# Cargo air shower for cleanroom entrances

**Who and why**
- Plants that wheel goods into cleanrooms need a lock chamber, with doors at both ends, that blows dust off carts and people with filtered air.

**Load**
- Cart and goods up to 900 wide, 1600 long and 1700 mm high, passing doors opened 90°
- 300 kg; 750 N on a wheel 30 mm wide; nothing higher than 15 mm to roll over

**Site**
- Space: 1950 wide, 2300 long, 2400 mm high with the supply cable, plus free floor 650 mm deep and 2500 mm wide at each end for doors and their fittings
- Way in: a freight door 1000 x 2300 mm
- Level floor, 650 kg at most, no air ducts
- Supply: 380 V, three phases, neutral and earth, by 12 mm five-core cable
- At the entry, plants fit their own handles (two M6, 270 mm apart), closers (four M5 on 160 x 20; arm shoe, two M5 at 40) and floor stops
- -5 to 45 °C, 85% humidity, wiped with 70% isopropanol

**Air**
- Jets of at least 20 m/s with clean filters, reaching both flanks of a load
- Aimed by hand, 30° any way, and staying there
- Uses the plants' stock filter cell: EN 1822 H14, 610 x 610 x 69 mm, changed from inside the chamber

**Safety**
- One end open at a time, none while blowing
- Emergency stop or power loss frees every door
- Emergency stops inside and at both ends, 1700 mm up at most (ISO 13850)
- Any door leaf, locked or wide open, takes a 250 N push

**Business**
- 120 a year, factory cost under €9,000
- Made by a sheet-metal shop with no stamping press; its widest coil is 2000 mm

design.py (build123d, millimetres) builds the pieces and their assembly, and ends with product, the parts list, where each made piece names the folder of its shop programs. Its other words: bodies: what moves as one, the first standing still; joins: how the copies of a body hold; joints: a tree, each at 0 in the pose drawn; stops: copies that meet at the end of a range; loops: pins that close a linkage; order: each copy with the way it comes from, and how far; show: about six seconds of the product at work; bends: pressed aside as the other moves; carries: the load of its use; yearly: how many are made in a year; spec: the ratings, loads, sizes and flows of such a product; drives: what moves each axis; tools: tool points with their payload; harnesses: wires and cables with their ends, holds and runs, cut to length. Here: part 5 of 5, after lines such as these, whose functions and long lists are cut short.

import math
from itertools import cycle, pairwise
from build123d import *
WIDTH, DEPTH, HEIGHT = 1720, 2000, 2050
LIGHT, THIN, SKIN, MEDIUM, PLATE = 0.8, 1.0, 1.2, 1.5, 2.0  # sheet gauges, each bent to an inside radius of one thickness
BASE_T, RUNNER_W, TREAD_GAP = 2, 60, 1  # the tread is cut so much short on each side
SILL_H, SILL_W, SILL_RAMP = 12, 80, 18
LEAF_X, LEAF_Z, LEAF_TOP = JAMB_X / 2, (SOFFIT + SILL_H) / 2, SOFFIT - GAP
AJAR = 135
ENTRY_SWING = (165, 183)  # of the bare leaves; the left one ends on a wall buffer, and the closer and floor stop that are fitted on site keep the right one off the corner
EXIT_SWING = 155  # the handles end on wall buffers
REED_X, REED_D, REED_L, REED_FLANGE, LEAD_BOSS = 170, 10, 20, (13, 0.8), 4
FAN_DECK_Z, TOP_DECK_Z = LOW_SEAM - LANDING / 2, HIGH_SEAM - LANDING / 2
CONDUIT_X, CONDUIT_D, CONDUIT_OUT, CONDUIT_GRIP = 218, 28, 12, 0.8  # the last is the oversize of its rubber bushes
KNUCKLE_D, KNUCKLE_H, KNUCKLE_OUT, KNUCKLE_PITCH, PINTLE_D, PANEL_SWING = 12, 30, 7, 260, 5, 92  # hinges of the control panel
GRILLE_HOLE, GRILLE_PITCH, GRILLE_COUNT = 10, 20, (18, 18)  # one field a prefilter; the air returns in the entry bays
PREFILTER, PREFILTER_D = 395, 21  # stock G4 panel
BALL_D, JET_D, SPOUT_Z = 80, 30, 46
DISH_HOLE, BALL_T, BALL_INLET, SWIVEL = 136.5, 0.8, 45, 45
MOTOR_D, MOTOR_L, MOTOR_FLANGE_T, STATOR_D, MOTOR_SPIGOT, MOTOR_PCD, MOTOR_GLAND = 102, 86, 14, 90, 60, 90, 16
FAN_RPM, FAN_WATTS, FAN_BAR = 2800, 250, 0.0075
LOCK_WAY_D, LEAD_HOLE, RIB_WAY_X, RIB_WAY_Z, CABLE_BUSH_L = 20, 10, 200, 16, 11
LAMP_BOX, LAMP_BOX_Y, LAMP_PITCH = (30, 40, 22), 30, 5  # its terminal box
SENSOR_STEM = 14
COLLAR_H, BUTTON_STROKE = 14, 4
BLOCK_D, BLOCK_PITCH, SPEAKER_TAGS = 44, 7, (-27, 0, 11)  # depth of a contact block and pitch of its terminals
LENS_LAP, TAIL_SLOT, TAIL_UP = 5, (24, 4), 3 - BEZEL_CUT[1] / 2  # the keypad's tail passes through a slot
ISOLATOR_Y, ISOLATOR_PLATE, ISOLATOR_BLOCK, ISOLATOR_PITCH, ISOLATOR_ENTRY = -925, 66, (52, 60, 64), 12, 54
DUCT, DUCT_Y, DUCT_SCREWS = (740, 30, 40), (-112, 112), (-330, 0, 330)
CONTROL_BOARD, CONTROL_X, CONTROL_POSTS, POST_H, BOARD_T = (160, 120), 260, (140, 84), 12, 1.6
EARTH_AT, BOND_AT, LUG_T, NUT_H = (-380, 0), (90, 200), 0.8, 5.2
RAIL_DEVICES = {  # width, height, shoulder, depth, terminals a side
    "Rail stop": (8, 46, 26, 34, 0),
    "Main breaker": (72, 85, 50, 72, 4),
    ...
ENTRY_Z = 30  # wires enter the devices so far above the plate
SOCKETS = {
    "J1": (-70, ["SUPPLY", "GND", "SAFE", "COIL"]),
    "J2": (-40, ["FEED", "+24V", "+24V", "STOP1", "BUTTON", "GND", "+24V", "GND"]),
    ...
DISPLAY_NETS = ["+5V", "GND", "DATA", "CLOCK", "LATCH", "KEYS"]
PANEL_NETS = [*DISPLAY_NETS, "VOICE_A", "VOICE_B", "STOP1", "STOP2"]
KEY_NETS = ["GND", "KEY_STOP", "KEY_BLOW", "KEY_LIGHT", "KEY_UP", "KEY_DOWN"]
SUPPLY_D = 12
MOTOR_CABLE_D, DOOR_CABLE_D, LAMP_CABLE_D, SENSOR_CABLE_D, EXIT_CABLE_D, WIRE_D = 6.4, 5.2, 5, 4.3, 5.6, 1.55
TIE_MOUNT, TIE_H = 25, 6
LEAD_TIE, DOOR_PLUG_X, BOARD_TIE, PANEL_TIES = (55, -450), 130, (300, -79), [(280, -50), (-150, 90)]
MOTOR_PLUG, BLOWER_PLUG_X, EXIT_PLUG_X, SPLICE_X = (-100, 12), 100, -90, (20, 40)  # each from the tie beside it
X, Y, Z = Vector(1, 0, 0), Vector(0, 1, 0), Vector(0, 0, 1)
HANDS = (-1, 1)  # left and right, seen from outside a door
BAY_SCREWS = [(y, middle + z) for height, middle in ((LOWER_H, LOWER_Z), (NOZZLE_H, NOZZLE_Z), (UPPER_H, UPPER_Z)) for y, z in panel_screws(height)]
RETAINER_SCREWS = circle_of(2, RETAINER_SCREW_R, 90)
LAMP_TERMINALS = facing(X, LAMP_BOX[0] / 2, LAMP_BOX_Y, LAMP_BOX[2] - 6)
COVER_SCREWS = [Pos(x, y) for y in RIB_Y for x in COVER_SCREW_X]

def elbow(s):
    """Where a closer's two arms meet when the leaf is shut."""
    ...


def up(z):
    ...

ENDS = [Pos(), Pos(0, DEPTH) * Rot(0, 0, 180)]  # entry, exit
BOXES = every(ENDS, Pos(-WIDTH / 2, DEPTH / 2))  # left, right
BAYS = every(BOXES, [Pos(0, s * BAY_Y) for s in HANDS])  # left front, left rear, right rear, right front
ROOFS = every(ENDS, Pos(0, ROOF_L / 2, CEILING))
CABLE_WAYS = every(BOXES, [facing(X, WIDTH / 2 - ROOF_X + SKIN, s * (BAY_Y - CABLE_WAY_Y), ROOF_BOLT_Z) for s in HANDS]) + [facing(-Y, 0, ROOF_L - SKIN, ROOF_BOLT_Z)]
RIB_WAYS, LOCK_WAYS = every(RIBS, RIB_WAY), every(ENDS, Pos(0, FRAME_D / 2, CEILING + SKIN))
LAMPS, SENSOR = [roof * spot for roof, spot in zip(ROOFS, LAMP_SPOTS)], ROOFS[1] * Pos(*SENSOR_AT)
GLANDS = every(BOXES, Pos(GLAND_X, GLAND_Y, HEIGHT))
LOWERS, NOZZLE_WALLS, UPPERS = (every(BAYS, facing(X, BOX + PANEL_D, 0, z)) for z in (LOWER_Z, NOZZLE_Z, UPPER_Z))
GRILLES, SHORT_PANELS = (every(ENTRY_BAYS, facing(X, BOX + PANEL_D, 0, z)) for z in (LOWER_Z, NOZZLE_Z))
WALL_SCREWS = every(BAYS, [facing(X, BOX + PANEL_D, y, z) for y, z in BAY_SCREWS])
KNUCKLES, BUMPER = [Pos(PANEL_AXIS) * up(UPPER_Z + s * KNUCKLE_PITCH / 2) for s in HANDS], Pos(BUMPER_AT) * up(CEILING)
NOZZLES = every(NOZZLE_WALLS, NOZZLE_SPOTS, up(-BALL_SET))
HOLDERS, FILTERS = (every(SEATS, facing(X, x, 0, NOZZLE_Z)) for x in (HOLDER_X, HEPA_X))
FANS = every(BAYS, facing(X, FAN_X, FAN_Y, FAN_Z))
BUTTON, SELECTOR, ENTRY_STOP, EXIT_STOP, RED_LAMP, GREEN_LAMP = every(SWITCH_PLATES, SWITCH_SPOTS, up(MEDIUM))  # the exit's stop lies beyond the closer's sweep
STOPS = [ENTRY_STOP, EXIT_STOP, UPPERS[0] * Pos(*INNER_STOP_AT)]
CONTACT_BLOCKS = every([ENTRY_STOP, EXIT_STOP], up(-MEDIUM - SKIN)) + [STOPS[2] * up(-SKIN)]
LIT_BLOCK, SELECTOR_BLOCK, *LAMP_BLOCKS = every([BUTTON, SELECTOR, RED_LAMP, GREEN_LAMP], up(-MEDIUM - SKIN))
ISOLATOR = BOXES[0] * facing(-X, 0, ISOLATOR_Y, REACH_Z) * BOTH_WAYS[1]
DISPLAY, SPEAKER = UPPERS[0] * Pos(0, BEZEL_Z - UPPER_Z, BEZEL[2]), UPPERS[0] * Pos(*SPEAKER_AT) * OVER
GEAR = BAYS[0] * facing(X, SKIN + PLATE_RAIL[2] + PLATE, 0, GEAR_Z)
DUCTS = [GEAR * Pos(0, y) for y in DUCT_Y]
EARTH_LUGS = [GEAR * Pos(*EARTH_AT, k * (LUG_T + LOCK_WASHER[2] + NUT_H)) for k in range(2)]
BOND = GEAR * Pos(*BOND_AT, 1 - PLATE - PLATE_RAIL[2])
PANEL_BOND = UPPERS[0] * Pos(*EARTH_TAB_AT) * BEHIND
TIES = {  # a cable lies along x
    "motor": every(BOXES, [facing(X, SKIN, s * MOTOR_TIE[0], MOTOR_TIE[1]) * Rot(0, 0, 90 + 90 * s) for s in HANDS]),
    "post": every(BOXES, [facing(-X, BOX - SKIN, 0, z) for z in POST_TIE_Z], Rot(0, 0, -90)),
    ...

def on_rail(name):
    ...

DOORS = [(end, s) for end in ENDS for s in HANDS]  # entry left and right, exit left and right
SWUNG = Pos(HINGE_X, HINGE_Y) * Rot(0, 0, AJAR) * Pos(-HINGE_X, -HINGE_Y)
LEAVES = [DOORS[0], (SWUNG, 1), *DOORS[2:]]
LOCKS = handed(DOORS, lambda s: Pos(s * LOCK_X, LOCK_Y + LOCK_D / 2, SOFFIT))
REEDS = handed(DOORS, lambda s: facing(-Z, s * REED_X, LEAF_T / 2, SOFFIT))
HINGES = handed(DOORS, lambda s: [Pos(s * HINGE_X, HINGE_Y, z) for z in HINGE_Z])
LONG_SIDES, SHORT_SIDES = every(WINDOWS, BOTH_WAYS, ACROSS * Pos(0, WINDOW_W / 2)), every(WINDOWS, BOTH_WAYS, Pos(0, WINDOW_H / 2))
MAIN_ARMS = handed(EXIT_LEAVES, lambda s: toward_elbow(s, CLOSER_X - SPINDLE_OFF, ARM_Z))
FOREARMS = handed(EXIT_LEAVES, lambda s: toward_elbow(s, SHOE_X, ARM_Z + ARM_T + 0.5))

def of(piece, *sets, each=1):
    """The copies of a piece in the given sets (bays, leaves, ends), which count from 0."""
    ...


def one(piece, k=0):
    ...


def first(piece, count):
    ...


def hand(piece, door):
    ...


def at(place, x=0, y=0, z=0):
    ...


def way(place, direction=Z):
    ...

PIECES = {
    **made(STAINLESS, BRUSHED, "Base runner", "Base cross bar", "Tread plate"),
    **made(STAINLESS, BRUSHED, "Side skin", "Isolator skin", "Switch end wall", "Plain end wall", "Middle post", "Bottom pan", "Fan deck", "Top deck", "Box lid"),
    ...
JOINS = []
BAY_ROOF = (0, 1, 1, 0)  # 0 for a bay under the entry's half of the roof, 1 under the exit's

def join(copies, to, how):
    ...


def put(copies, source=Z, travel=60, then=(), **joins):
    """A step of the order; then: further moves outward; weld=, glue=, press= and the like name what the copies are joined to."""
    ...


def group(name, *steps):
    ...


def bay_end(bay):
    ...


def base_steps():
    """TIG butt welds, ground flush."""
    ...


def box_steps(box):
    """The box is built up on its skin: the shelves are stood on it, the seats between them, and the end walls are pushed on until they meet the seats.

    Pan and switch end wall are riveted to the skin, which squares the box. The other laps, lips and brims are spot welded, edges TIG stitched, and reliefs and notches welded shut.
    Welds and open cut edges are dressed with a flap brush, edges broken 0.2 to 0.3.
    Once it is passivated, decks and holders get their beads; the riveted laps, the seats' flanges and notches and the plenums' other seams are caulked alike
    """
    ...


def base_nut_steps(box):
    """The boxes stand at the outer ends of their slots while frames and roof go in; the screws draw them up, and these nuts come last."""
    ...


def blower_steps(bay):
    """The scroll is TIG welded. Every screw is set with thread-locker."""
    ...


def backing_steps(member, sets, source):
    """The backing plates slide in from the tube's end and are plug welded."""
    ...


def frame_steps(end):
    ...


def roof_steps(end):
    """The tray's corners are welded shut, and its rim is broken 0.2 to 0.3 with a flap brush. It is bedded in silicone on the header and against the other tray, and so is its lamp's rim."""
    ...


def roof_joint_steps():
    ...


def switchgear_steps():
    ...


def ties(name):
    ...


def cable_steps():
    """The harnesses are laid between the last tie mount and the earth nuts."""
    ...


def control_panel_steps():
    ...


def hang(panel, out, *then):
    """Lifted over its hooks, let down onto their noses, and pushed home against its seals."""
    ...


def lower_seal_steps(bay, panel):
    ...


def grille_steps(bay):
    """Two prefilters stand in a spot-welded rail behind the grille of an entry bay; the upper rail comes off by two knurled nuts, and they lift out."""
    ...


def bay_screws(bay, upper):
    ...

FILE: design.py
def wall_steps(bay):
    """Filter and panels of one bay. Stiffeners and rib are spot welded; each dish centres in its hole, and is tacked and sealed from behind."""
    out, tall, hepa = way(BAYS[bay], X), BAY_ROOF[bay], one("HEPA filter", bay)
    panel = one("Tall nozzle panel" if tall else "Nozzle panel", bay // 2)
    balls, backs = (of(name, bay, each=6) for name in ("Nozzle ball", "Ball back"))
    return [
        *[group(ball, put(ball), put(back, -out, weld=ball)) for ball, back in zip(balls, backs)],
        group(hepa, put(hepa), put(one("HEPA gasket", bay), -out, glue=hepa)),
        put(f"@{hepa}", out, 400),
        put(of("Filter clamp", bay, each=2), out, 400),
        put(of("Clamp screw", bay, each=4), out, 400),
        *([] if tall else grille_steps(bay)),
        group(
            panel,
            put(panel),
            put(of("Stiffener", bay, each=2), -out, weld=panel),
            *([put(one("Panel rib", bay // 2), -out, weld=panel)] if tall else []),
            put(of("Nozzle dish", bay, each=6), out, weld=panel),
            put(of("Friction ring", bay, each=6), -out, 100),
            *[put(f"@{ball}", -out, 100) for ball in balls],
            put(of("Nozzle retainer", bay, each=6), -out, 100),
            put(of("Nozzle screw", bay, each=6 * len(RETAINER_SCREWS)), out),
            put(of("Panel cross seal", 4 + bay, each=2), -out, 100, glue=panel),
            put(of("Nozzle panel seal", bay, each=2), -out, 100, glue=panel),
            *(lower_seal_steps(bay, panel) if tall else []),
        ),
        hang(panel, out, out * 30, Z * 2 * SILL_H, out * 300),
        put(bay_screws(bay, False), out, 300, [Z * 2 * SILL_H]),
    ]


def upper_panel_steps(bay):
    """The seals hold the panel tight under the heads of its screws."""
    out, panel = way(BAYS[bay], X), one("Upper panel", bay - 1) if bay else one("Control panel")
    away = [Z * -200, out * 200]
    seals = [put(copies, -out, 100, glue=panel) for copies in (of("Panel cross seal", 8 + bay, each=2), of("Upper panel seal", bay, each=2))]
    swung_shut = {**put(f"@{panel}", out, 100, away[:1]), "turn": {"at": at(KNUCKLES[0]), "axis": [0, 0, 1], "angle": PANEL_SWING}}
    hinged = [swung_shut, *[put(one("Knuckle pin", k), -Z, 70, [out * 200], press=one("Post knuckle", k)) for k in range(2)]]
    return [
        group(panel, put(panel if bay else "@controls"), *seals),
        *([hang(panel, out, out * 100, *away)] if bay else hinged),
        put(bay_screws(bay, True), out, 100, away),
    ]


def leaf_steps(door):
    """The frame is clamped round its trays, TIG welded and regrained; bridges, trays and outer beads are tacked.

    The pane stands on its strip, and its channels are bedded in silicone on the outer beads.
    The screws of hinges and armature are set with thread-locker.
    """
    place, s = LEAVES[door]
    out, side = way(place, -Y), way(place, X * s)
    hinge_stile, meeting_stile, top, middle = (hand(name, door) for name in ("hinge stile", "meeting stile", "top rail", "middle rail"))
    bottom, stiles = one("Bottom rail", door), [hinge_stile, meeting_stile]
    swung_open = {} if place is SWUNG else {"turn": {"at": at(HINGES[3 * door]), "axis": [0, 0, s], "angle": 100}}
    bridges, handle_nuts = of("Handle bridge", door, each=2), of("Handle rivet nut", door, each=2)
    for size in ("Long", "Short"):
        for k in (2 * door, 2 * door + 1):
            join(one(f"{size} glazing channel", k), one(f"{size} fixed bead", k), "glue")
    return [
        group(
            middle,
            put(middle),
            *([] if door else [put(one("Handle bridge", 8), X, 300, weld=middle)]),  # where the entry buffer bears
            *[put(bridge, way(place, X * end), 150, weld=middle) for bridge, end in zip(bridges, HANDS)],
            *[put(copy, out, crimp=[middle, bridge]) for copy, bridge in zip(handle_nuts, bridges)],
        ),
        group(top, put(top, weld=stiles), put(one("Closer angle", door), side, 300, weld=top), put(one("Armature backing", door), -side, 200, weld=top)),
        group(
            f"pane {door}",
            put(one("Pane", door)),
            *[put(one(name, k), way(sides[k], Y)) for name, sides in (("Long glazing channel", LONG_SIDES), ("Short glazing channel", SHORT_SIDES)) for k in (2 * door, 2 * door + 1)],
        ),
        group(
            f"leaf {door}",
            put(hinge_stile, weld=middle),
            *backing_steps(hinge_stile, 4 + door, Z),
            put(f"@{top}", -side, 100),
            put(bottom, -side, 100, weld=stiles),
            put(f"@{middle}", -side, 100),
            put(one("Infill tray", 2 * door), out, weld=stiles),
            put(one("Infill rib", door), -out, glue=of("Infill tray", door, each=2)),
            put(one("Infill tray", 2 * door + 1), -out, weld=stiles),
            put(meeting_stile, -side, 100, weld=middle),
            *[put(copy, out, weld=member) for copy, member in zip(of("Long fixed bead", door, each=2), stiles[::-s])],
            *[put(copy, out, weld=member) for copy, member in zip(of("Short fixed bead", door, each=2), (top, middle))],
            put(one("Setting strip", door), -out, glue=middle),
            put(f"@pane {door}", -out),
            put(of("Long screwed bead", door, each=2) + of("Short screwed bead", door, each=2), -out),
            *[put(of("Bead screw", k, each=3), way(LONG_SIDES[k], -Y), 30) for k in (2 * door, 2 * door + 1)],
            *[put(of("Bead screw", 12 + k, each=2), way(SHORT_SIDES[k], -Y), 30) for k in (2 * door, 2 * door + 1)],
            put(one("Armature washer", door), -out),
            put(one("Armature", door), -out),
            put(one("Armature screw", door), -out),
            put(one("Door magnet", door), Z, snap=top),
            put(one("Meeting seal", door), -side, glue=meeting_stile),
            put(one("Sweep seal", door), -Z, glue=bottom),
            put(of("Leaf flap", door, each=3), out),
            put(of("Hinge screw", 4 + door, each=9), side),
        ),
        {**put(f"@leaf {door}", way(DOORS[door][0], -Y), 100), **swung_open},
        put(of("Hinge pin", door, each=3), Z, 140),
        put(of("Hinge clip", door, each=3), way(DOORS[door][0], -Y), 30),
    ]


def furniture_steps(k):
    """Closer, pull handle and buffer of an exit leaf; the screws are set with thread-locker."""
    return [
        put([one("Closer body", k), one("Closer arm", k)], Y),
        put([one("Closer forearm", k), one("Closer shoe", k)], Z, 120),
        put(one("Elbow clip", k), way(MAIN_ARMS[k], -X), 20),
        put(of("Closer screw", k, each=4) + of("Shoe screw", k, each=2), Y),
        put(of("Handle spigot", k, each=2), Y),
        put(of("Spigot screw", k, each=2), Y),
        put(one("Pull handle", k), Y),
        put(of("Handle set screw", k, each=2), -Z, 20),
        put(one("Wall buffer", k), Y, glue=bay_end(2 - k)),
    ]


def each_of(steps, count):
    return [step for k in range(count) for step in steps(k)]


ORDER = [
    *base_steps(),
    put(one("Tread plate"), glue=one("Base runner", 1)),  # pushed against the left runner, and sealed all round with silicone
    *each_of(box_steps, 2),
    *each_of(frame_steps, 2),
    *each_of(roof_steps, 2),
    *roof_joint_steps(),
    *each_of(base_nut_steps, 2),
    *each_of(blower_steps, 4),
    *switchgear_steps(),
    *cable_steps(),
    *control_panel_steps(),
    *each_of(wall_steps, 4),
    *each_of(upper_panel_steps, 4),
    *[put(one("Roof cover", end)) for end in range(2)],
    put(first("Cover screw", 2 * len(COVER_SCREWS))),
    *[put(one("Cover seal", end), press=one("Roof cover", end)) for end in range(2)],
    *each_of(leaf_steps, 4),
    put(one("Entry buffer"), -Y, glue=bay_end(0)),
    *each_of(furniture_steps, 2),
]

# ---- What moves

LEAF_NAMES = ["entry left", "entry right", "exit left", "exit right"]
STOP_NAMES = ["entry stop", "exit stop", "inner stop"]
SWINGS = [[0, ENTRY_SWING[0]], [-AJAR, ENTRY_SWING[1] - AJAR], [0, EXIT_SWING], [0, EXIT_SWING]]
GROUPS = {step["group"]: step["steps"] for step in ORDER if "group" in step}
BODIES, JOINTS = {"cabinet": [one("Tread plate")]}, []


def members(name):
    return [copy for step in GROUPS[name] for item in step["put"] for copy in (members(item[1:]) if item[0] == "@" else [item])]


def moves(name, copies, kind, place, axis=Z, on="cabinet", **more):
    BODIES[name] = copies
    JOINTS.append({"name": name, "type": kind, "on": on, "moves": name, "at": at(place), "axis": [round(v, 6) for v in way(place, axis)], **more})


for door, name in enumerate(LEAF_NAMES):  # the pins are plumb, so a leaf's weight doesn't swing it
    moves(name, members(f"leaf {door}"), "hinge", HINGES[3 * door + 1], Z * HANDS[door % 2], range=SWINGS[door])
for k, name in enumerate(LEAF_NAMES[2:]):  # a closer's arms have no range here: they turn only as far as their loop lets them
    BODIES[name] += [one("Closer body", k), one("Pull handle", k), *of("Closer screw", k, each=4)]
    BODIES[name] += [copy for piece in ("Handle spigot", "Spigot screw", "Handle set screw") for copy in of(piece, k, each=2)]
    moves(f"{name} arm", [one("Closer arm", k), one("Elbow clip", k)], "hinge", MAIN_ARMS[k], on=name)
    moves(f"{name} forearm", [one("Closer forearm", k)], "hinge", FOREARMS[k])
for bay, place in enumerate(FANS):
    moves(f"blower {bay + 1}", [one("Impeller", bay)], "hinge", place)
for k, place in enumerate(NOZZLES):  # tilt and lean together stay within one cone of that angle
    moves(f"nozzle {k + 1}", [one("Nozzle ball", k), one("Ball back", k)], "ball", place, range=[-SWIVEL, SWIVEL], holds_by=[one("Friction ring", k), one("Nozzle ball", k)])
UNDONE = {f"control panel screw {k + 1}": 12 * 360 for k in range(len(bay_screws(0, True)))}
for (name, turn), copy in zip(UNDONE.items(), bay_screws(0, True)):
    moves(name, [copy], "screw", WALL_SCREWS[first("Panel screw", len(BAY_SCREWS)).index(copy)], range=[0, turn], pitch=0.7, comes_out=True)
moves("control panel", [copy for copy in members(one("Control panel")) if copy != one("Stop mushroom", 2)], "hinge", KNUCKLES[0], range=[0, PANEL_SWING], after=UNDONE)
for k, (name, carrier) in enumerate(zip(STOP_NAMES, ("cabinet", "cabinet", "control panel"))):
    moves(name, [one("Stop mushroom", k)], "slide", STOPS[k], -Z, on=carrier, range=[0, BUTTON_STROKE], holds_by=[one("Stop collar", k), one("Stop mushroom", k)])
moves("light button", [one("Button cap")], "slide", BUTTON, -Z, range=[0, BUTTON_STROKE], holds_by=[one("Button collar"), one("Button cap")])
moves("power selector", [one("Selector knob")], "hinge", SELECTOR, -Z, range=[0, 90], holds_by=[one("Selector collar"), one("Selector knob")])
moves("main switch", [one("Isolator handle")], "hinge", ISOLATOR, -Z, range=[0, 90], holds_by=[one("Isolator plate"), one("Isolator handle")])

FAN_TORQUE = round(FAN_WATTS / (FAN_RPM * math.pi / 30), 2)
BLOWERS = [f"blower {bay + 1}" for bay in range(4)]

# Supply: 380 V, three phases, neutral and earth, 3.3 A; five-core cable through the gland to the earth stud and the isolator, and from that to the main breaker.
# Earth: from that stud to the rail's earth terminals, and from these to the four motors, a stud in the left box and a tab on the control panel.
# Each earth lug lies under a serrated lock washer and a nut of its own.
# Base, right box, frames and roof are bolted to the left box, bare metal on bare metal.
# Blowers: main breaker, contactor, a motor breaker each; 0.7 A by 4 x 0.75 cable down the conduit, to the right box through the roof.
# Control: 230 V, 0.5 A from the control breaker to the power supply; 24 V, 1.8 A to J1, through a 2.5 A fuse and the power selector (J2).
# Emergency stops: the break contacts at the entry (J2), inside (J8) and at the exit (J7) lie in series, and feed coil and lock magnets.
# Outputs: contactor coil 0.2 A (J1), magnet pairs 0.24 A (J3, J4), ceiling lamps 0.5 A each (J5), signal lamps (J7), display and voice (J8).
# Inputs: light button (J2), each doorway's two reed contacts in series (J3, J4), infrared sensor (J6), keypad (J8).
# Live mains wires keep out of the upper duct, which takes the 24 V and earth wires. Two wires in one screw terminal share a twin ferrule; a crimp contact takes one.
# The selector switches only the 24 V; the padlockable isolator on the left wall cuts all four poles before a panel comes off.
# Each motor has a plug. The right box and the door frames part from the roof at plug pairs, and the roof's trunk from the left box at J3 to J7.
# Interlock, timer and voice need a program in the controller, which this design leaves out

LAID_AFTER = ties("supply")[0]
TOP, BOTTOM = 1, -1  # rows of terminals
END_NAMES = ["entry", "exit"]
PHASES = ["brown", "black", "grey"]
SUPPLY_CORES = [("L1", "brown", 3.3), ("L2", "black", 2.8), ("L3", "grey", 2.8), ("N", "blue", 0.5), ("PE", "green-yellow", 0)]
MOTOR_CORES = [("U", "brown", 0.7), ("V", "black", 0.7), ("W", "grey", 0.7), ("PE", "green-yellow", 0)]
MOTOR_PAIR, EXIT_AMPS = [MOTOR_CABLE_D] * 2, [0.7, 0.7, 0.04, 0.02, 0.02]
CORE_COLOURS = ["white", "brown", "green", "yellow", "grey"]  # DIN 47100
WIRE_COLOURS = ["red", "black", "blue", "white", "violet", "grey", "brown", "pink", "orange", "orange"]
BREAKER_TAILS, EARTH_TAILS = [(-110, 304), (-70, 262), (-30, 221), (30, 160)], [(50, 163), (70, 140)]  # slot of the duct, free length


def heading(place, direction):
    return [round(v, 6) for v in way(place, direction)]


def bundle(*diameters):
    return 1.2 * math.hypot(*diameters) if len(diameters) > 1 else diameters[0]


def tied(name, k, *diameters):
    return {"tie": ties(name)[k], "at": at(TIES[name][k], z=TIE_H + bundle(*diameters) / 2), "along": heading(TIES[name][k], X)}


def breakout(place, along=X):
    return {"at": at(place), "along": heading(place, along)}


def wire_end(copy, by, place, out, row=X, **more):
    return {"on": copy, "by": by, "at": at(place), "out": heading(place, out), "row": heading(place, row), **more}


def screwed(name, side, k=0, poles=None):
    """Ferrules in a row of terminals of a device on the rail; poles: the first and the last one, if not all."""
    width, height, _, _, count = RAIL_DEVICES[name]
    pitch = width / count
    middle = (sum(poles or (1, count)) - count - 1) * pitch / 2
    return wire_end(one(name, k), "ferrule", on_rail(name)[k] * Pos(middle, side * height / 2, ENTRY_Z), Y * side, pitch=pitch)


def in_block(copy, place):
    return wire_end(copy, "ferrule", place * up(-BLOCK_D), -Z, pitch=BLOCK_PITCH)


def contact(k):
    return in_block(one("Contact block", k), CONTACT_BLOCKS[k])


def socket(ref):
    return {"board": one("Control board"), "ref": ref, "keyed": "coding pins"}


def slot(side, x, level):
    """From the middle of the upper or lower duct out through the slot at x."""
    return [at(DUCTS[side == TOP], x, y, level) for y in (0, -25 * side)]


def through(bush):
    return [at(bush, z=z) for z in (-30, 0, 20)]


def ducted(side, *via):
    return {"via": list(via), "in": one("Wiring duct", side == TOP), "dressed": True}


def looped(ends, start, length, end):
    """A bow between neighbouring devices."""
    bow = [[v + 32 * step for v, step in zip(ends[name]["at"], ends[name]["out"])] for name in (start, end)]
    return {"via": [start, length, *bow, end], "dressed": True}


def harness(name, ends, runs, wires, holds=(), cables=(), after=LAID_AFTER):
    return {"name": name, "after": after, "ends": ends, "holds": dict(holds), "runs": runs, "wires": wires, "cables": list(cables)}


def mains_wire(net, start, end, colour, amps):
    return [net, start, end, f"1.5 mm2 {colour} 600 V", amps]


def three_phases(net, start, end, amps):
    return [mains_wire(f"{net}{pin}", f"{start}.{pin}", f"{end}.{pin}", colour, amps) for pin, colour in enumerate(PHASES, 1)]


def from_socket(ref, nets, size, *targets):
    """A wire from each pin of a socket in turn; targets: where it goes, and its amps."""
    return [[net, f"{ref}.{pin}", target, f"{size} {colour}", amps] for pin, (net, colour, (target, amps)) in enumerate(zip(nets, WIRE_COLOURS, targets), 1)]


def pins_of(end, amps, count=2):
    return [(f"{end}.{pin + 1}", amps) for pin in range(count)]


def isolator(side):
    return wire_end(one("Isolator block"), "ferrule", ISOLATOR * Pos(0, side * ISOLATOR_BLOCK[1] / 2, -SKIN - ISOLATOR_ENTRY), Y * side, -X, pitch=ISOLATOR_PITCH)


def inline(kind, place, s, mate):
    """One half of a plug pair that lies along x; its cable leaves toward s."""
    return {"by": kind, "at": at(place), "out": heading(place, X * s), "row": heading(place, Y), "mates": mate}


def supply_harness():
    x, y, _ = at(GLANDS[0])
    ends = {
        "mains": {"by": "open", "at": [x, -SUPPLY_D, 1], "out": [0, 0, 1]},
        "jacket": {"by": "strip", **breakout(GLANDS[0] * up(-30), -Z)},
        "isolator": isolator(TOP),
        "earth": wire_end(one("Earth stud"), "ring M6", EARTH_LUGS[0], Y, Z),
    }
    holds = {"lid": tied("supply", 0, SUPPLY_D), "gland": {"by": one("Cable gland"), **breakout(GLANDS[0] * up(9), -Z)}}
    runs = [
        ["mains", 2252, *[[x, back, HEIGHT + z] for back, z in ((-SUPPLY_D, -400), (-25, -40), (-12, 12), (40, 28))], "lid"],
        ["lid", 320, [x, y - 120, HEIGHT + 50], [x, y - 55, HEIGHT + 100], "gland"],
        ["gland", 39, "jacket"],
        {"via": ["jacket", 515, at(GEAR, -220, 140, 100), at(GEAR, -420, 30, 60), "isolator"], "cover": "sleeve"},
        ["jacket", 530, at(GEAR, EARTH_AT[0], 120, 65), "earth"],
    ]
    cores = [[net, str(pin), str(pin), colour, amps] for pin, (net, colour, amps) in enumerate(SUPPLY_CORES, 1)]
    wires = [mains_wire(net, f"jacket.{pin}", "earth.1" if net == "PE" else f"isolator.{pin}", colour, amps) for net, pin, _, colour, amps in cores]
    return harness("Supply", ends, runs, wires, holds, [{"kind": "5x1.5 black rubber cable", "d": SUPPLY_D, "from": "mains", "to": "jacket", "cores": cores}])


def isolator_harness():
    ends = {"isolator": isolator(BOTTOM), "breaker": screwed("Main breaker", TOP)}
    run = {"via": ["isolator", 435, at(GEAR, -430, -180, 45), at(GEAR, -365, -90, 65), at(GEAR, -335, 70, 45), "breaker"], "cover": "sleeve"}
    return harness("Isolator", ends, [run], [mains_wire(net, f"isolator.{pin}", f"breaker.{pin}", colour, amps) for pin, (net, colour, amps) in enumerate(SUPPLY_CORES[:4], 1)])


def feed_harness():
    """From the main breaker to the contactor and the control breaker."""
    ends = {"main": screwed("Main breaker", BOTTOM), "control": screwed("Control breaker", BOTTOM), "contactor": screwed("Contactor", BOTTOM, poles=(1, 3))}
    runs = [ducted(BOTTOM, "main", 248, *slot(BOTTOM, -290, 22)[::-1], *slot(BOTTOM, -170, 22), "contactor"), looped(ends, "main", 91, "control")]
    wires = [*three_phases("L", "main", "contactor", 2.8), mains_wire("L1", "main.1", "control.1", "brown", 0.5), mains_wire("N", "main.4", "control.2", "blue", 0.5)]
    return harness("Feed", ends, runs, wires)


def control_feed_harness():
    ends = {"control": screwed("Control breaker", TOP), "supply": screwed("Power supply", TOP, poles=(1, 2))}
    wires = [mains_wire("LC", "control.1", "supply.1", "brown", 0.5), mains_wire("NC", "control.2", "supply.2", "blue", 0.5)]
    return harness("Control feed", ends, [looped(ends, "control", 68, "supply")], wires)


def motor_feed_harness():
    """From the contactor, looped on from one motor breaker to the next."""
    ends = {"contactor": screwed("Contactor", TOP, poles=(1, 3)), **{f"breaker {bay + 1}": screwed("Motor breaker", TOP, bay) for bay in range(4)}}
    links = list(pairwise(ends))
    runs = [looped(ends, start, length, end) for (start, end), length in zip(links, (100, 91, 91, 91))]
    return harness("Motor feed", ends, runs, [wire for link, amps in zip(links, (2.8, 2.1, 1.4, 0.7)) for wire in three_phases("T", *link, amps)])


def earth_harness(name, k, lug, run):
    return harness(name, {"terminal": screwed("Earth terminal", TOP, k), "stud": lug}, [run], [mains_wire("PE", "stud.1", "terminal.1", "green-yellow", 0)])


def rail_earth_harness():
    """Its lug lies over the nut that holds the supply's earth, under a nut of its own."""
    run = ducted(TOP, "stud", 612, at(GEAR, -350, 30, 10), *slot(TOP, -350, 31)[::-1], *slot(TOP, 70, 31), "terminal")
    return earth_harness("Rail earth", 3, wire_end(one("Earth stud"), "ring M6", EARTH_LUGS[1] * Rot(0, 0, -45), Y, Z), run)


def cabinet_earth_harness():
    run = {"via": ["stud", 205, at(BOND, 0, -30, 2), at(DUCTS[1], BOND_AT[0], 35, 31), *slot(TOP, BOND_AT[0], 31), "terminal"], "dressed": True}
    return earth_harness("Cabinet earth", 4, wire_end(one("Bond stud"), "ring M6", BOND, -Y, Z), run)


def motor_cores(bay):
    return [(net if net == "PE" else f"{net}{bay + 1}", pin, colour, amps) for pin, (net, colour, amps) in enumerate(MOTOR_CORES, 1)]


def motor_cable(bay, start, end, shared=()):
    """shared: the ends that take both cables of a box, the second on pins 5 to 8."""
    cores = [[net, *[str(pin + 4 * (bay % 2) * (name in shared)) for name in (start, end)], colour, amps] for net, pin, colour, amps in motor_cores(bay)]
    return {"kind": "4x0.75 cable", "d": MOTOR_CABLE_D, "from": start, "to": end, "cores": cores}

def motor_plug(bay, s, mate):
    """Behind the middle post, within reach from the low openings; rated 600 V, with the socket contacts on the supply's side."""
    return inline("Mini-Fit 2x2", TIES["post"][bay - bay % 2] * Pos(MOTOR_PLUG[0], MOTOR_PLUG[1] * HANDS[bay % 2], 2 * TIE_H), s, mate)


def blower_plug(s, mate):
    return inline("Mini-Fit 2x4", TIES["roof"][0] * Pos(BLOWER_PLUG_X, 0, 2 * TIE_H), s, mate)


def motor_lead_harness(bay):
    ends = {
        "motor": wire_end(one("Motor case", bay), "lead", FANS[bay] * Pos(0, -MOTOR_GLAND / 2, -MOTOR_GLAND / 2), -Y),
        "plug": motor_plug(bay, -1, f"{('Left blowers', 'Right riser')[bay // 2]}.motor {bay + 1}"),
    }
    run = ["motor", (350, 295)[bay % 2], "tie", 370, "plug"]
    return harness(f"Motor lead {bay + 1}", ends, [run], [], {"tie": tied("motor", bay, MOTOR_CABLE_D)}, [motor_cable(bay, "motor", "plug")])


def riser(box):
    """Ends, holds and runs of a side box's two motor cables, from their plugs up the conduit."""
    ends = {f"motor {bay + 1}": motor_plug(bay, 1, f"Motor lead {bay + 1}.plug") for bay in (2 * box, 2 * box + 1)}
    holds = {name: tied("post", k, *MOTOR_PAIR) for k, name in enumerate(("foot", "head"), 2 * box)}
    runs = [["foot", 1260, *[at(BOXES[box], CONDUIT_X + 3, 0, z) for z in (FAN_DECK_Z, TOP_DECK_Z)], "head"], *[[name, 93, "foot"] for name in ends]]
    return ends, holds, runs


def right_riser_harness():
    ends, holds, runs = riser(1)
    ends["roof"], holds["roof tie"] = blower_plug(-1, "Right blowers.roof"), tied("roof", 0, *MOTOR_PAIR)
    runs.append(["head", 725, at(CABLE_WAYS[3], z=-70), at(CABLE_WAYS[3]), "roof tie", 92, "roof"])
    return harness("Right riser", ends, runs, [], holds, [motor_cable(bay, f"motor {bay + 1}", "roof", ["roof"]) for bay in (2, 3)])


def blower_harness(box):
    """Two motor cables along the lower duct: from the left box's conduit, or through the roof from the right box's plug."""
    duct, level, cables, wires = DUCTS[0], (12, 28)[box], [], []
    mouth = at(duct, DUCT[0] / 2, 0, level)
    if box:
        ends = {"roof": blower_plug(1, "Right riser.roof")}
        holds = {"roof right": tied("roof", 1, *MOTOR_PAIR), "roof left": tied("roof", 2, *MOTOR_PAIR), "wall": tied("wall", 0, *MOTOR_PAIR)}
        runs = [["roof", 92, "roof right", 695, "roof left", 725, at(CABLE_WAYS[0]), at(CABLE_WAYS[0], z=-50), "wall"], ["wall", 480, mouth, "jackets"]]
    else:
        ends, holds, runs = riser(0)
        runs.append(["head", 585, at(BOXES[0], 170, 10, 1760), at(BOXES[0], 80, -20, 1700), mouth, "jackets"])
    ends["jackets"] = {"by": "strip", **breakout(duct * Pos(130, 0, level), -X)}
    for k, bay in enumerate((2 * box, 2 * box + 1)):
        breaker, earth = (f"{name} {bay + 1}" for name in ("breaker", "earth"))
        ends[breaker], ends[earth] = screwed("Motor breaker", BOTTOM, bay), screwed("Earth terminal", BOTTOM, bay)
        for end, (x, length) in ((breaker, BREAKER_TAILS[bay]), (earth, EARTH_TAILS[box])):
            runs.append(ducted(BOTTOM, "jackets", length, *slot(BOTTOM, x, level + 4 * k), end))
        cables.append(motor_cable(bay, "roof" if box else f"motor {bay + 1}", "jackets", ["roof", "jackets"]))
        wires += [[net, f"jackets.{4 * k + pin}", f"{earth}.1" if net == "PE" else f"{breaker}.{pin}", f"0.75 mm2 {colour} 600 V", amps] for net, pin, colour, amps in motor_cores(bay)]
    return harness(f"{('Left', 'Right')[box]} blowers", ends, runs, wires, holds, cables)


def board_supply_harness():
    """24 V to the board, and back to the contactor's coil."""
    ends = {"J1": socket("J1"), "supply": screwed("Power supply", TOP, poles=(3, 4)), "coil": screwed("Contactor", TOP, poles=(4, 5))}
    runs = [
        ducted(TOP, "J1", 272, *slot(TOP, CONTROL_X + SOCKETS["J1"][0], 24)[::-1], "fork"),
        ducted(TOP, "fork", 210, *slot(TOP, -190, 24), "supply"),
        ducted(TOP, "fork", 158, *slot(TOP, -130, 24), "coil"),
    ]
    wires = from_socket("J1", SOCKETS["J1"][1], "0.75 mm2", *pins_of("supply", 1.8), *pins_of("coil", 0.2))
    return harness("Board supply", ends, runs, wires, {"fork": breakout(DUCTS[1] * Pos(-40, 0, 24), -X)})


def entry_switch_harness():
    ends = {"J2": socket("J2"), "selector": in_block(one("Selector block"), SELECTOR_BLOCK), "stop": contact(0), "button": in_block(one("Lit contact block"), LIT_BLOCK)}
    runs = [
        ducted(TOP, "J2", 623, *slot(TOP, 210, 15)[::-1], "fork"),
        *[["fork", length, end] for end, length in (("button", 125), ("selector", 145), ("stop", 185))],
    ]
    wires = from_socket("J2", SOCKETS["J2"][1], "0.5 mm2", *pins_of("selector", 1.8), *pins_of("stop", 0.7), *pins_of("button", 0.02, 4))
    return harness("Entry switches", ends, runs, wires, {"fork": breakout(DUCTS[1] * Pos(-DUCT[0] / 2, 0, 15), -X)})


def door_plug(end, s, mate):
    """The roof parts from a door frame at this pair; s is 1 for the roof cable's half."""
    return inline("Micro-Fit 2x2", ROOFS[end] * Pos(DOOR_PLUG_X, LEAD_TIE[1], SKIN + TIE_H + 3), s, mate)


def exit_plug(s, mate):
    return inline("Micro-Fit 2x3", TIES["trunk"][2] * Pos(EXIT_PLUG_X, 0, TIE_H + 3), s, mate)


def header_harness(end):
    """The leads of a doorway run inside its header: the magnets side by side, the reed contacts in series. Three splices leave one wire for each contact of the plug."""
    feed, lock, shut, ground = SOCKETS[f"J{3 + end}"][1]
    ends = {"plug": door_plug(end, -1, f"Roof.{END_NAMES[end]} door"), "splice": {"by": "splice", **breakout(TIES["leads"][end] * Pos(55, -20, TIE_H))}}
    ends |= {f"{name} splice": {"by": "splice", **breakout(TIES["leads"][end] * Pos(x, 0, TIE_H + 3))} for name, x in zip(("feed", "lock"), SPLICE_X)}
    holds = {"neck": breakout(LOCK_WAYS[end] * up(-CABLE_BUSH_L - 2), Z), "tie": tied("leads", end, *[WIRE_D] * 8)}
    runs = [{"via": ["neck", 93, at(LOCK_WAYS[end], 15, 4, 25), "tie"], "cover": "sleeve"}, ["tie", 62, "splice"]]
    runs += [["tie", 20, "feed splice"], ["feed splice", 20, "lock splice"], ["lock splice", 27, "plug"]]
    wires = [[feed, "feed splice.1", "plug.1", "AWG22 red", 0.24], [lock, "lock splice.1", "plug.2", "AWG22 black", 0.24]]
    for k, door in enumerate((2 * end, 2 * end + 1)):
        magnet, reed = f"magnet {k + 1}", f"reed {k + 1}"
        ends[magnet] = wire_end(one("Lock magnet", door), "lead", LOCKS[door] * up(LEAD_BOSS), Z, Y, pitch=2)
        ends[reed] = wire_end(one("Reed contact", door), "lead", REEDS[door] * up(-REED_L), -Z, Y, pitch=2)
        runs += [[magnet, 101, "neck"], [reed, 195, "neck"]]
        wires += [[feed, f"{magnet}.1", "feed splice.1", "AWG22 red", 0.12], [lock, f"{magnet}.2", "lock splice.1", "AWG22 black", 0.12]]
        wires += [[(shut, ground)[k], f"{reed}.1", f"plug.{3 + k}", "AWG22 white", 0.005], [f"{shut}_LINK", f"{reed}.2", "splice.1", "AWG22 white", 0.005]]
    return harness(f"{END_NAMES[end].title()} header", ends, runs, wires, holds)


def roof_harness():
    """Six cables leave the upper duct as one trunk, and part in the roof for doorways, lamps, sensor and the exit's switch plate."""
    forward = [DOOR_CABLE_D, LAMP_CABLE_D, SENSOR_CABLE_D]
    trunk = [*forward, DOOR_CABLE_D, LAMP_CABLE_D, EXIT_CABLE_D]
    ends = {
        "jackets": {"by": "strip", **breakout(DUCTS[1] * Pos(DUCT[0] / 2 - 10, 0, 22))},
        "sensor": wire_end(one("Infrared sensor"), "lead", SENSOR * up(SENSOR_STEM), Z),
        "exit plug": exit_plug(-1, "Exit switches.plug"),
    }
    holds = {
        "riser": tied("riser", 0, *trunk),
        "trunk": tied("trunk", 0, *trunk),
        "fork": tied("trunk", 1, *trunk),
        "sensor tie": tied("sensor", 0, *forward),
        "lamp tie": tied("lamp", 0, *forward[:2]),
    }
    runs = [
        {"via": ["jackets", 285, "riser", 500, at(CABLE_WAYS[1], z=-50), at(CABLE_WAYS[1]), "trunk", 151, "fork"], "cover": "ties"},
        ["fork", 290, *through(RIB_WAYS[3]), "sensor tie", 660, *through(CABLE_WAYS[4]), *through(RIB_WAYS[1])[::-1], "lamp tie"],
        ["sensor tie", 240, at(SENSOR, -40, 0, 50), "sensor"],
        ["fork", 422, "exit lamp"],
        ["fork", 335, "exit tie 1"],
        ["lamp tie", 222, at(TIES["lamp"][0], 65, -10, 25), "entry lamp"],
        ["lamp tie", 340, at(TIES["lamp"][0], 65, 5, 25), "entry tie 1"],
        ["fork", 635, "exit plug"],
    ]
    for end, name in enumerate(END_NAMES):
        ends[f"{name} lamp"] = wire_end(one("Ceiling lamp", end), "spring", LAMPS[end] * LAMP_TERMINALS, Z, pitch=LAMP_PITCH)
        ends[f"{name} door"] = door_plug(end, 1, f"{name.title()} header.plug")
        holds |= {f"{name} tie {k + 1}": tied("door", 2 * end + k, DOOR_CABLE_D) for k in range(2)}
        runs.append([f"{name} tie 1", 278, at(RIB_WAYS[2 * end]), f"{name} tie 2", 112, f"{name} door"])
    tails = {"J3": (250, 28, 155), "J4": (270, 25, 133), "J5": (290, 22, 111), "J6": (310, 19, 91), "J7": (330, 16, 71)}  # slot, level, free length
    for ref, (x, level, length) in tails.items():
        ends[ref] = socket(ref)  # these plugs pass the bush between box and roof
        runs.append(ducted(TOP, ref, length, *slot(TOP, x, level)[::-1], "jackets"))
    pins = enumerate([(net, f"{ref}.{pin}") for ref in tails for pin, net in enumerate(SOCKETS[ref][1], 1)], 1)
    cables, wires = [], []
    for end, section, d, currents in (
        *[(f"{name} door", 0.34, DOOR_CABLE_D, [0.24, 0.24, 0.005, 0.005]) for name in END_NAMES],
        *[(f"{name} lamp", 0.5, LAMP_CABLE_D, [0.5, 0.5]) for name in END_NAMES],
        ("sensor", 0.25, SENSOR_CABLE_D, [0.02, 0.005, 0.02]),
        ("exit plug", 0.34, EXIT_CABLE_D, EXIT_AMPS),
    ):
        cores = []
        for core, (amps, colour, (k, (net, pin))) in enumerate(zip(currents, CORE_COLOURS, pins), 1):
            cores.append([net, str(k), str(core), colour, amps])
            wires.append([net, pin, f"jackets.{k}", f"{section} mm2 {colour}", amps])
        cables.append({"kind": f"{len(cores)}x{section} cable", "d": d, "from": "jackets", "to": end, "cores": cores})
    return harness("Roof", ends, runs, wires, holds, cables)


def exit_switch_harness():
    """From its plug in the roof through the right box to the exit's stop button and signal lamps."""
    ends = {
        "plug": exit_plug(1, "Roof.exit plug"),
        "jacket": {"by": "strip", **breakout(TIES["exit"][1] * Pos(30, 0, TIE_H + EXIT_CABLE_D / 2))},
        "stop": contact(1),
        **{name: in_block(one("Lamp block", k), LAMP_BLOCKS[k]) for k, name in enumerate(("red", "green"))},
    }
    holds = {"roof": tied("trunk", 2, EXIT_CABLE_D), **{f"wall {k + 1}": tied("exit", k, EXIT_CABLE_D) for k in range(2)}}
    runs = [
        ["plug", 85, "roof", 630, at(CABLE_WAYS[2]), at(CABLE_WAYS[2], z=-50), "wall 1", 263, "wall 2", 30, "jacket"],
        *[["jacket", length, end] for end, length in (("stop", 145), ("red", 185), ("green", 235))],
    ]
    cores = [[net, str(pin), str(pin), colour, amps] for pin, (net, colour, amps) in enumerate(zip(SOCKETS["J7"][1], CORE_COLOURS, EXIT_AMPS), 1)]
    wires = []
    for (net, pin, _, colour, amps), targets in zip(cores, (["stop.1"], ["stop.2"], ["red.1", "green.1"], ["red.2"], ["green.2"])):
        wires += [[net, start, end, f"0.34 mm2 {colour}", amps] for start, end in pairwise([f"jacket.{pin}", *targets])]
    return harness("Exit switches", ends, runs, wires, holds, [{"kind": "5x0.34 cable", "d": EXIT_CABLE_D, "from": "plug", "to": "jacket", "cores": cores}])


def panel_harness():
    """Display, loudspeaker, inner stop and the panel's earth; its loop lets the panel swing open with everything working."""
    ends = {
        "J8": socket("J8"),
        "display": {"board": one("Display board"), "ref": "J1"},
        "speaker": wire_end(one("Loudspeaker"), "solder", SPEAKER * up(SKIN) * Pos(SPEAKER_TAGS), -X, Y, pitch=8),
        "stop": contact(2),
        "earth": screwed("Earth terminal", BOTTOM, 4),
        "tab": wire_end(one("Earth tab"), "spade 6.3", PANEL_BOND * up(4), Z),
    }
    whole = [2 * WIRE_D, *[WIRE_D] * len(PANEL_NETS)]
    holds = {"plate": tied("board", 0, *whole), "panel": tied("panel", 0, *whole), "tie": tied("panel", 1, WIRE_D, WIRE_D)}
    runs = [
        ["J8", 75, "plate"],
        {"via": ["plate", 480, at(GEAR, 360, -90, 70), at(GEAR, 370, -180, 130), "panel"], "cover": "spiral"},
        {"via": ["panel", 235, "display"], "cover": "sleeve"},
        ["panel", 245, at(TIES["panel"][0], 30, -40, 50), "stop"],
        ["earth", 265, "plate"],
        ["panel", 250, at(TIES["panel"][0], 30, 50, 50), "tab"],
        {"via": ["panel", 505, at(UPPERS[0], 100, PANEL_TIES[1][1], -12), "tie", 250, "speaker"], "cover": "twisted"},
    ]
    wires = from_socket("J8", PANEL_NETS, "AWG22", *pins_of("display", 0.13, len(DISPLAY_NETS)), *pins_of("speaker", 0.4), *pins_of("stop", 0.7))
    return harness("Control panel", ends, runs, [*wires, mains_wire("PE", "earth.1", "tab.1", "green-yellow", 0)], holds)


def keypad_harness():
    """The tail loops round the board's edge to a socket on its open back."""
    ends = {"keys": wire_end(one("Keypad"), "lead", DISPLAY * Pos(0, TAIL_UP), -Z), "board": {"board": one("Display board"), "ref": "J2"}}
    tail = {"kind": f"FFC {len(KEY_NETS)}-way 1.0 pitch", "from": "keys", "to": "board"}
    return harness("Keypad tail", ends, [["keys", 60, at(DISPLAY, 0, TAIL_UP - 14, -24), "board"]], [], cables=[tail], after=one("Display board"))


HARNESSES = [
    supply_harness(),
    isolator_harness(),
    feed_harness(),
    control_feed_harness(),
    motor_feed_harness(),
    rail_earth_harness(),
    cabinet_earth_harness(),
    *[blower_harness(box) for box in range(2)],
    right_riser_harness(),
    *[motor_lead_harness(bay) for bay in range(4)],
    board_supply_harness(),
    entry_switch_harness(),
    *[header_harness(end) for end in range(2)],
    roof_harness(),
    exit_switch_harness(),
    panel_harness(),
    keypad_harness(),
]

product = {
    "name": "Cargo air shower",
    "yearly": 120,
    "pieces": PIECES,
    "bodies": BODIES,
    "joins": JOINS,
    "joints": JOINTS,
    "stops": [
        *[{"joint": name, "at": SWINGS[door][0], "between": [one("Armature", door), one("Lock magnet", door)]} for door, name in enumerate(LEAF_NAMES)],
        *[{"joint": name, "at": EXIT_SWING, "between": [one("Pull handle", k), one("Wall buffer", k)]} for k, name in enumerate(LEAF_NAMES[2:])],
        {"joint": LEAF_NAMES[0], "at": ENTRY_SWING[0], "between": [hand("middle rail", 0), one("Entry buffer")]},
        {"joint": "control panel", "at": PANEL_SWING, "between": [one("Control panel"), one("Panel bumper")]},
    ],
    "bends": [
        *[[one("Sweep seal", door), one("Threshold", door // 2)] for door in range(4)],  # the lips ride up the ramp
        *[of("Meeting seal", end, each=2) for end in range(2)],
    ],
    "loops": [{"between": [f"{name} arm", f"{name} forearm"], "at": at(ENDS[1], *elbow(s)), "axis": [0, 0, 1]} for name, s in zip(LEAF_NAMES[2:], HANDS)],
    "drives": [
        {"joint": name, "by": [one("Motor case", bay), one("Impeller", bay)], "rated": FAN_TORQUE, "peak": 2 * FAN_TORQUE, "speed": 6 * FAN_RPM, "brake": False}
        for bay, name in enumerate(BLOWERS)
    ],
    "tools": [{"on": one("Tread plate"), "at": [0, DEPTH / 2, BASE_T], "payload_kg": 300}],
    "carries": [{"on": [one("Tread plate")], "newtons": 3000}],
    "order": ORDER,
    "show": [
        {"move": {"main switch": 90, "power selector": 90, "light button": BUTTON_STROKE, "entry left": 100}, "seconds": 0.9},
        {"light": True, "seconds": 0.2},
        {"move": {f"nozzle {k + 1}.tilt": 25 for k in range(len(NOZZLES))}, "seconds": 0.6},
        {"move": {"entry left": 0, "entry right": -AJAR}, "seconds": 1.3},
        {"move": {name: 1440 for name in BLOWERS}, "seconds": 1.3, "steady": True},
        {"move": {"exit left": 95, "exit right": 95}, "seconds": 1.2},
        {"move": {"exit left": 0, "exit right": 0}, "seconds": 1.2},
    ],
    "harnesses": HARNESSES,
    "spec": {
        "grams": 500000,
        "volts": 380,
        "watts": 1500,
        "rpm": FAN_RPM,
        "bar": FAN_BAR,
        "range_c": [-5, 45],
        "meets": ["air", "isopropanol"],
        "wetted": [*first("Filter seat", 4), *first("Filter holder", 4), *first("Nozzle panel", 2), *first("Tall nozzle panel", 2), one("Nozzle dish"), one("Nozzle ball")],
        "mates": [
            *[[one("Filter holder", bay), "HEPA cell 610 x 610", at(place, z=SKIN), list(way(place))] for bay, place in enumerate(HOLDERS)],
            [one("Scroll motor plate"), f"PCD {MOTOR_PCD}"],
        ],
        "loads": [
            {"on": one("Threshold"), "newtons": 750, "way": [0, 0, -1], "at": [LEAF_X, SILL_W / 2, SILL_H]},  # one wheel of a full cart
            {"joint": LEAF_NAMES[0], "newtons": 250},  # a push on a locked leaf
            {"joint": LEAF_NAMES[3], "newtons": 250},  # the same on an open one, against its buffer
        ],
        "flows": [
            {"of": "air", "bar": FAN_BAR, "in": at(grille, PREFILTER / 2 + GRILLE_PITCH / 2, GRILLE_PITCH / 2, -SKIN / 2), "out": at(NOZZLES[12 * box], z=SPOUT_Z - 3)}
            for box, grille in enumerate(GRILLES)
        ],
    },
}
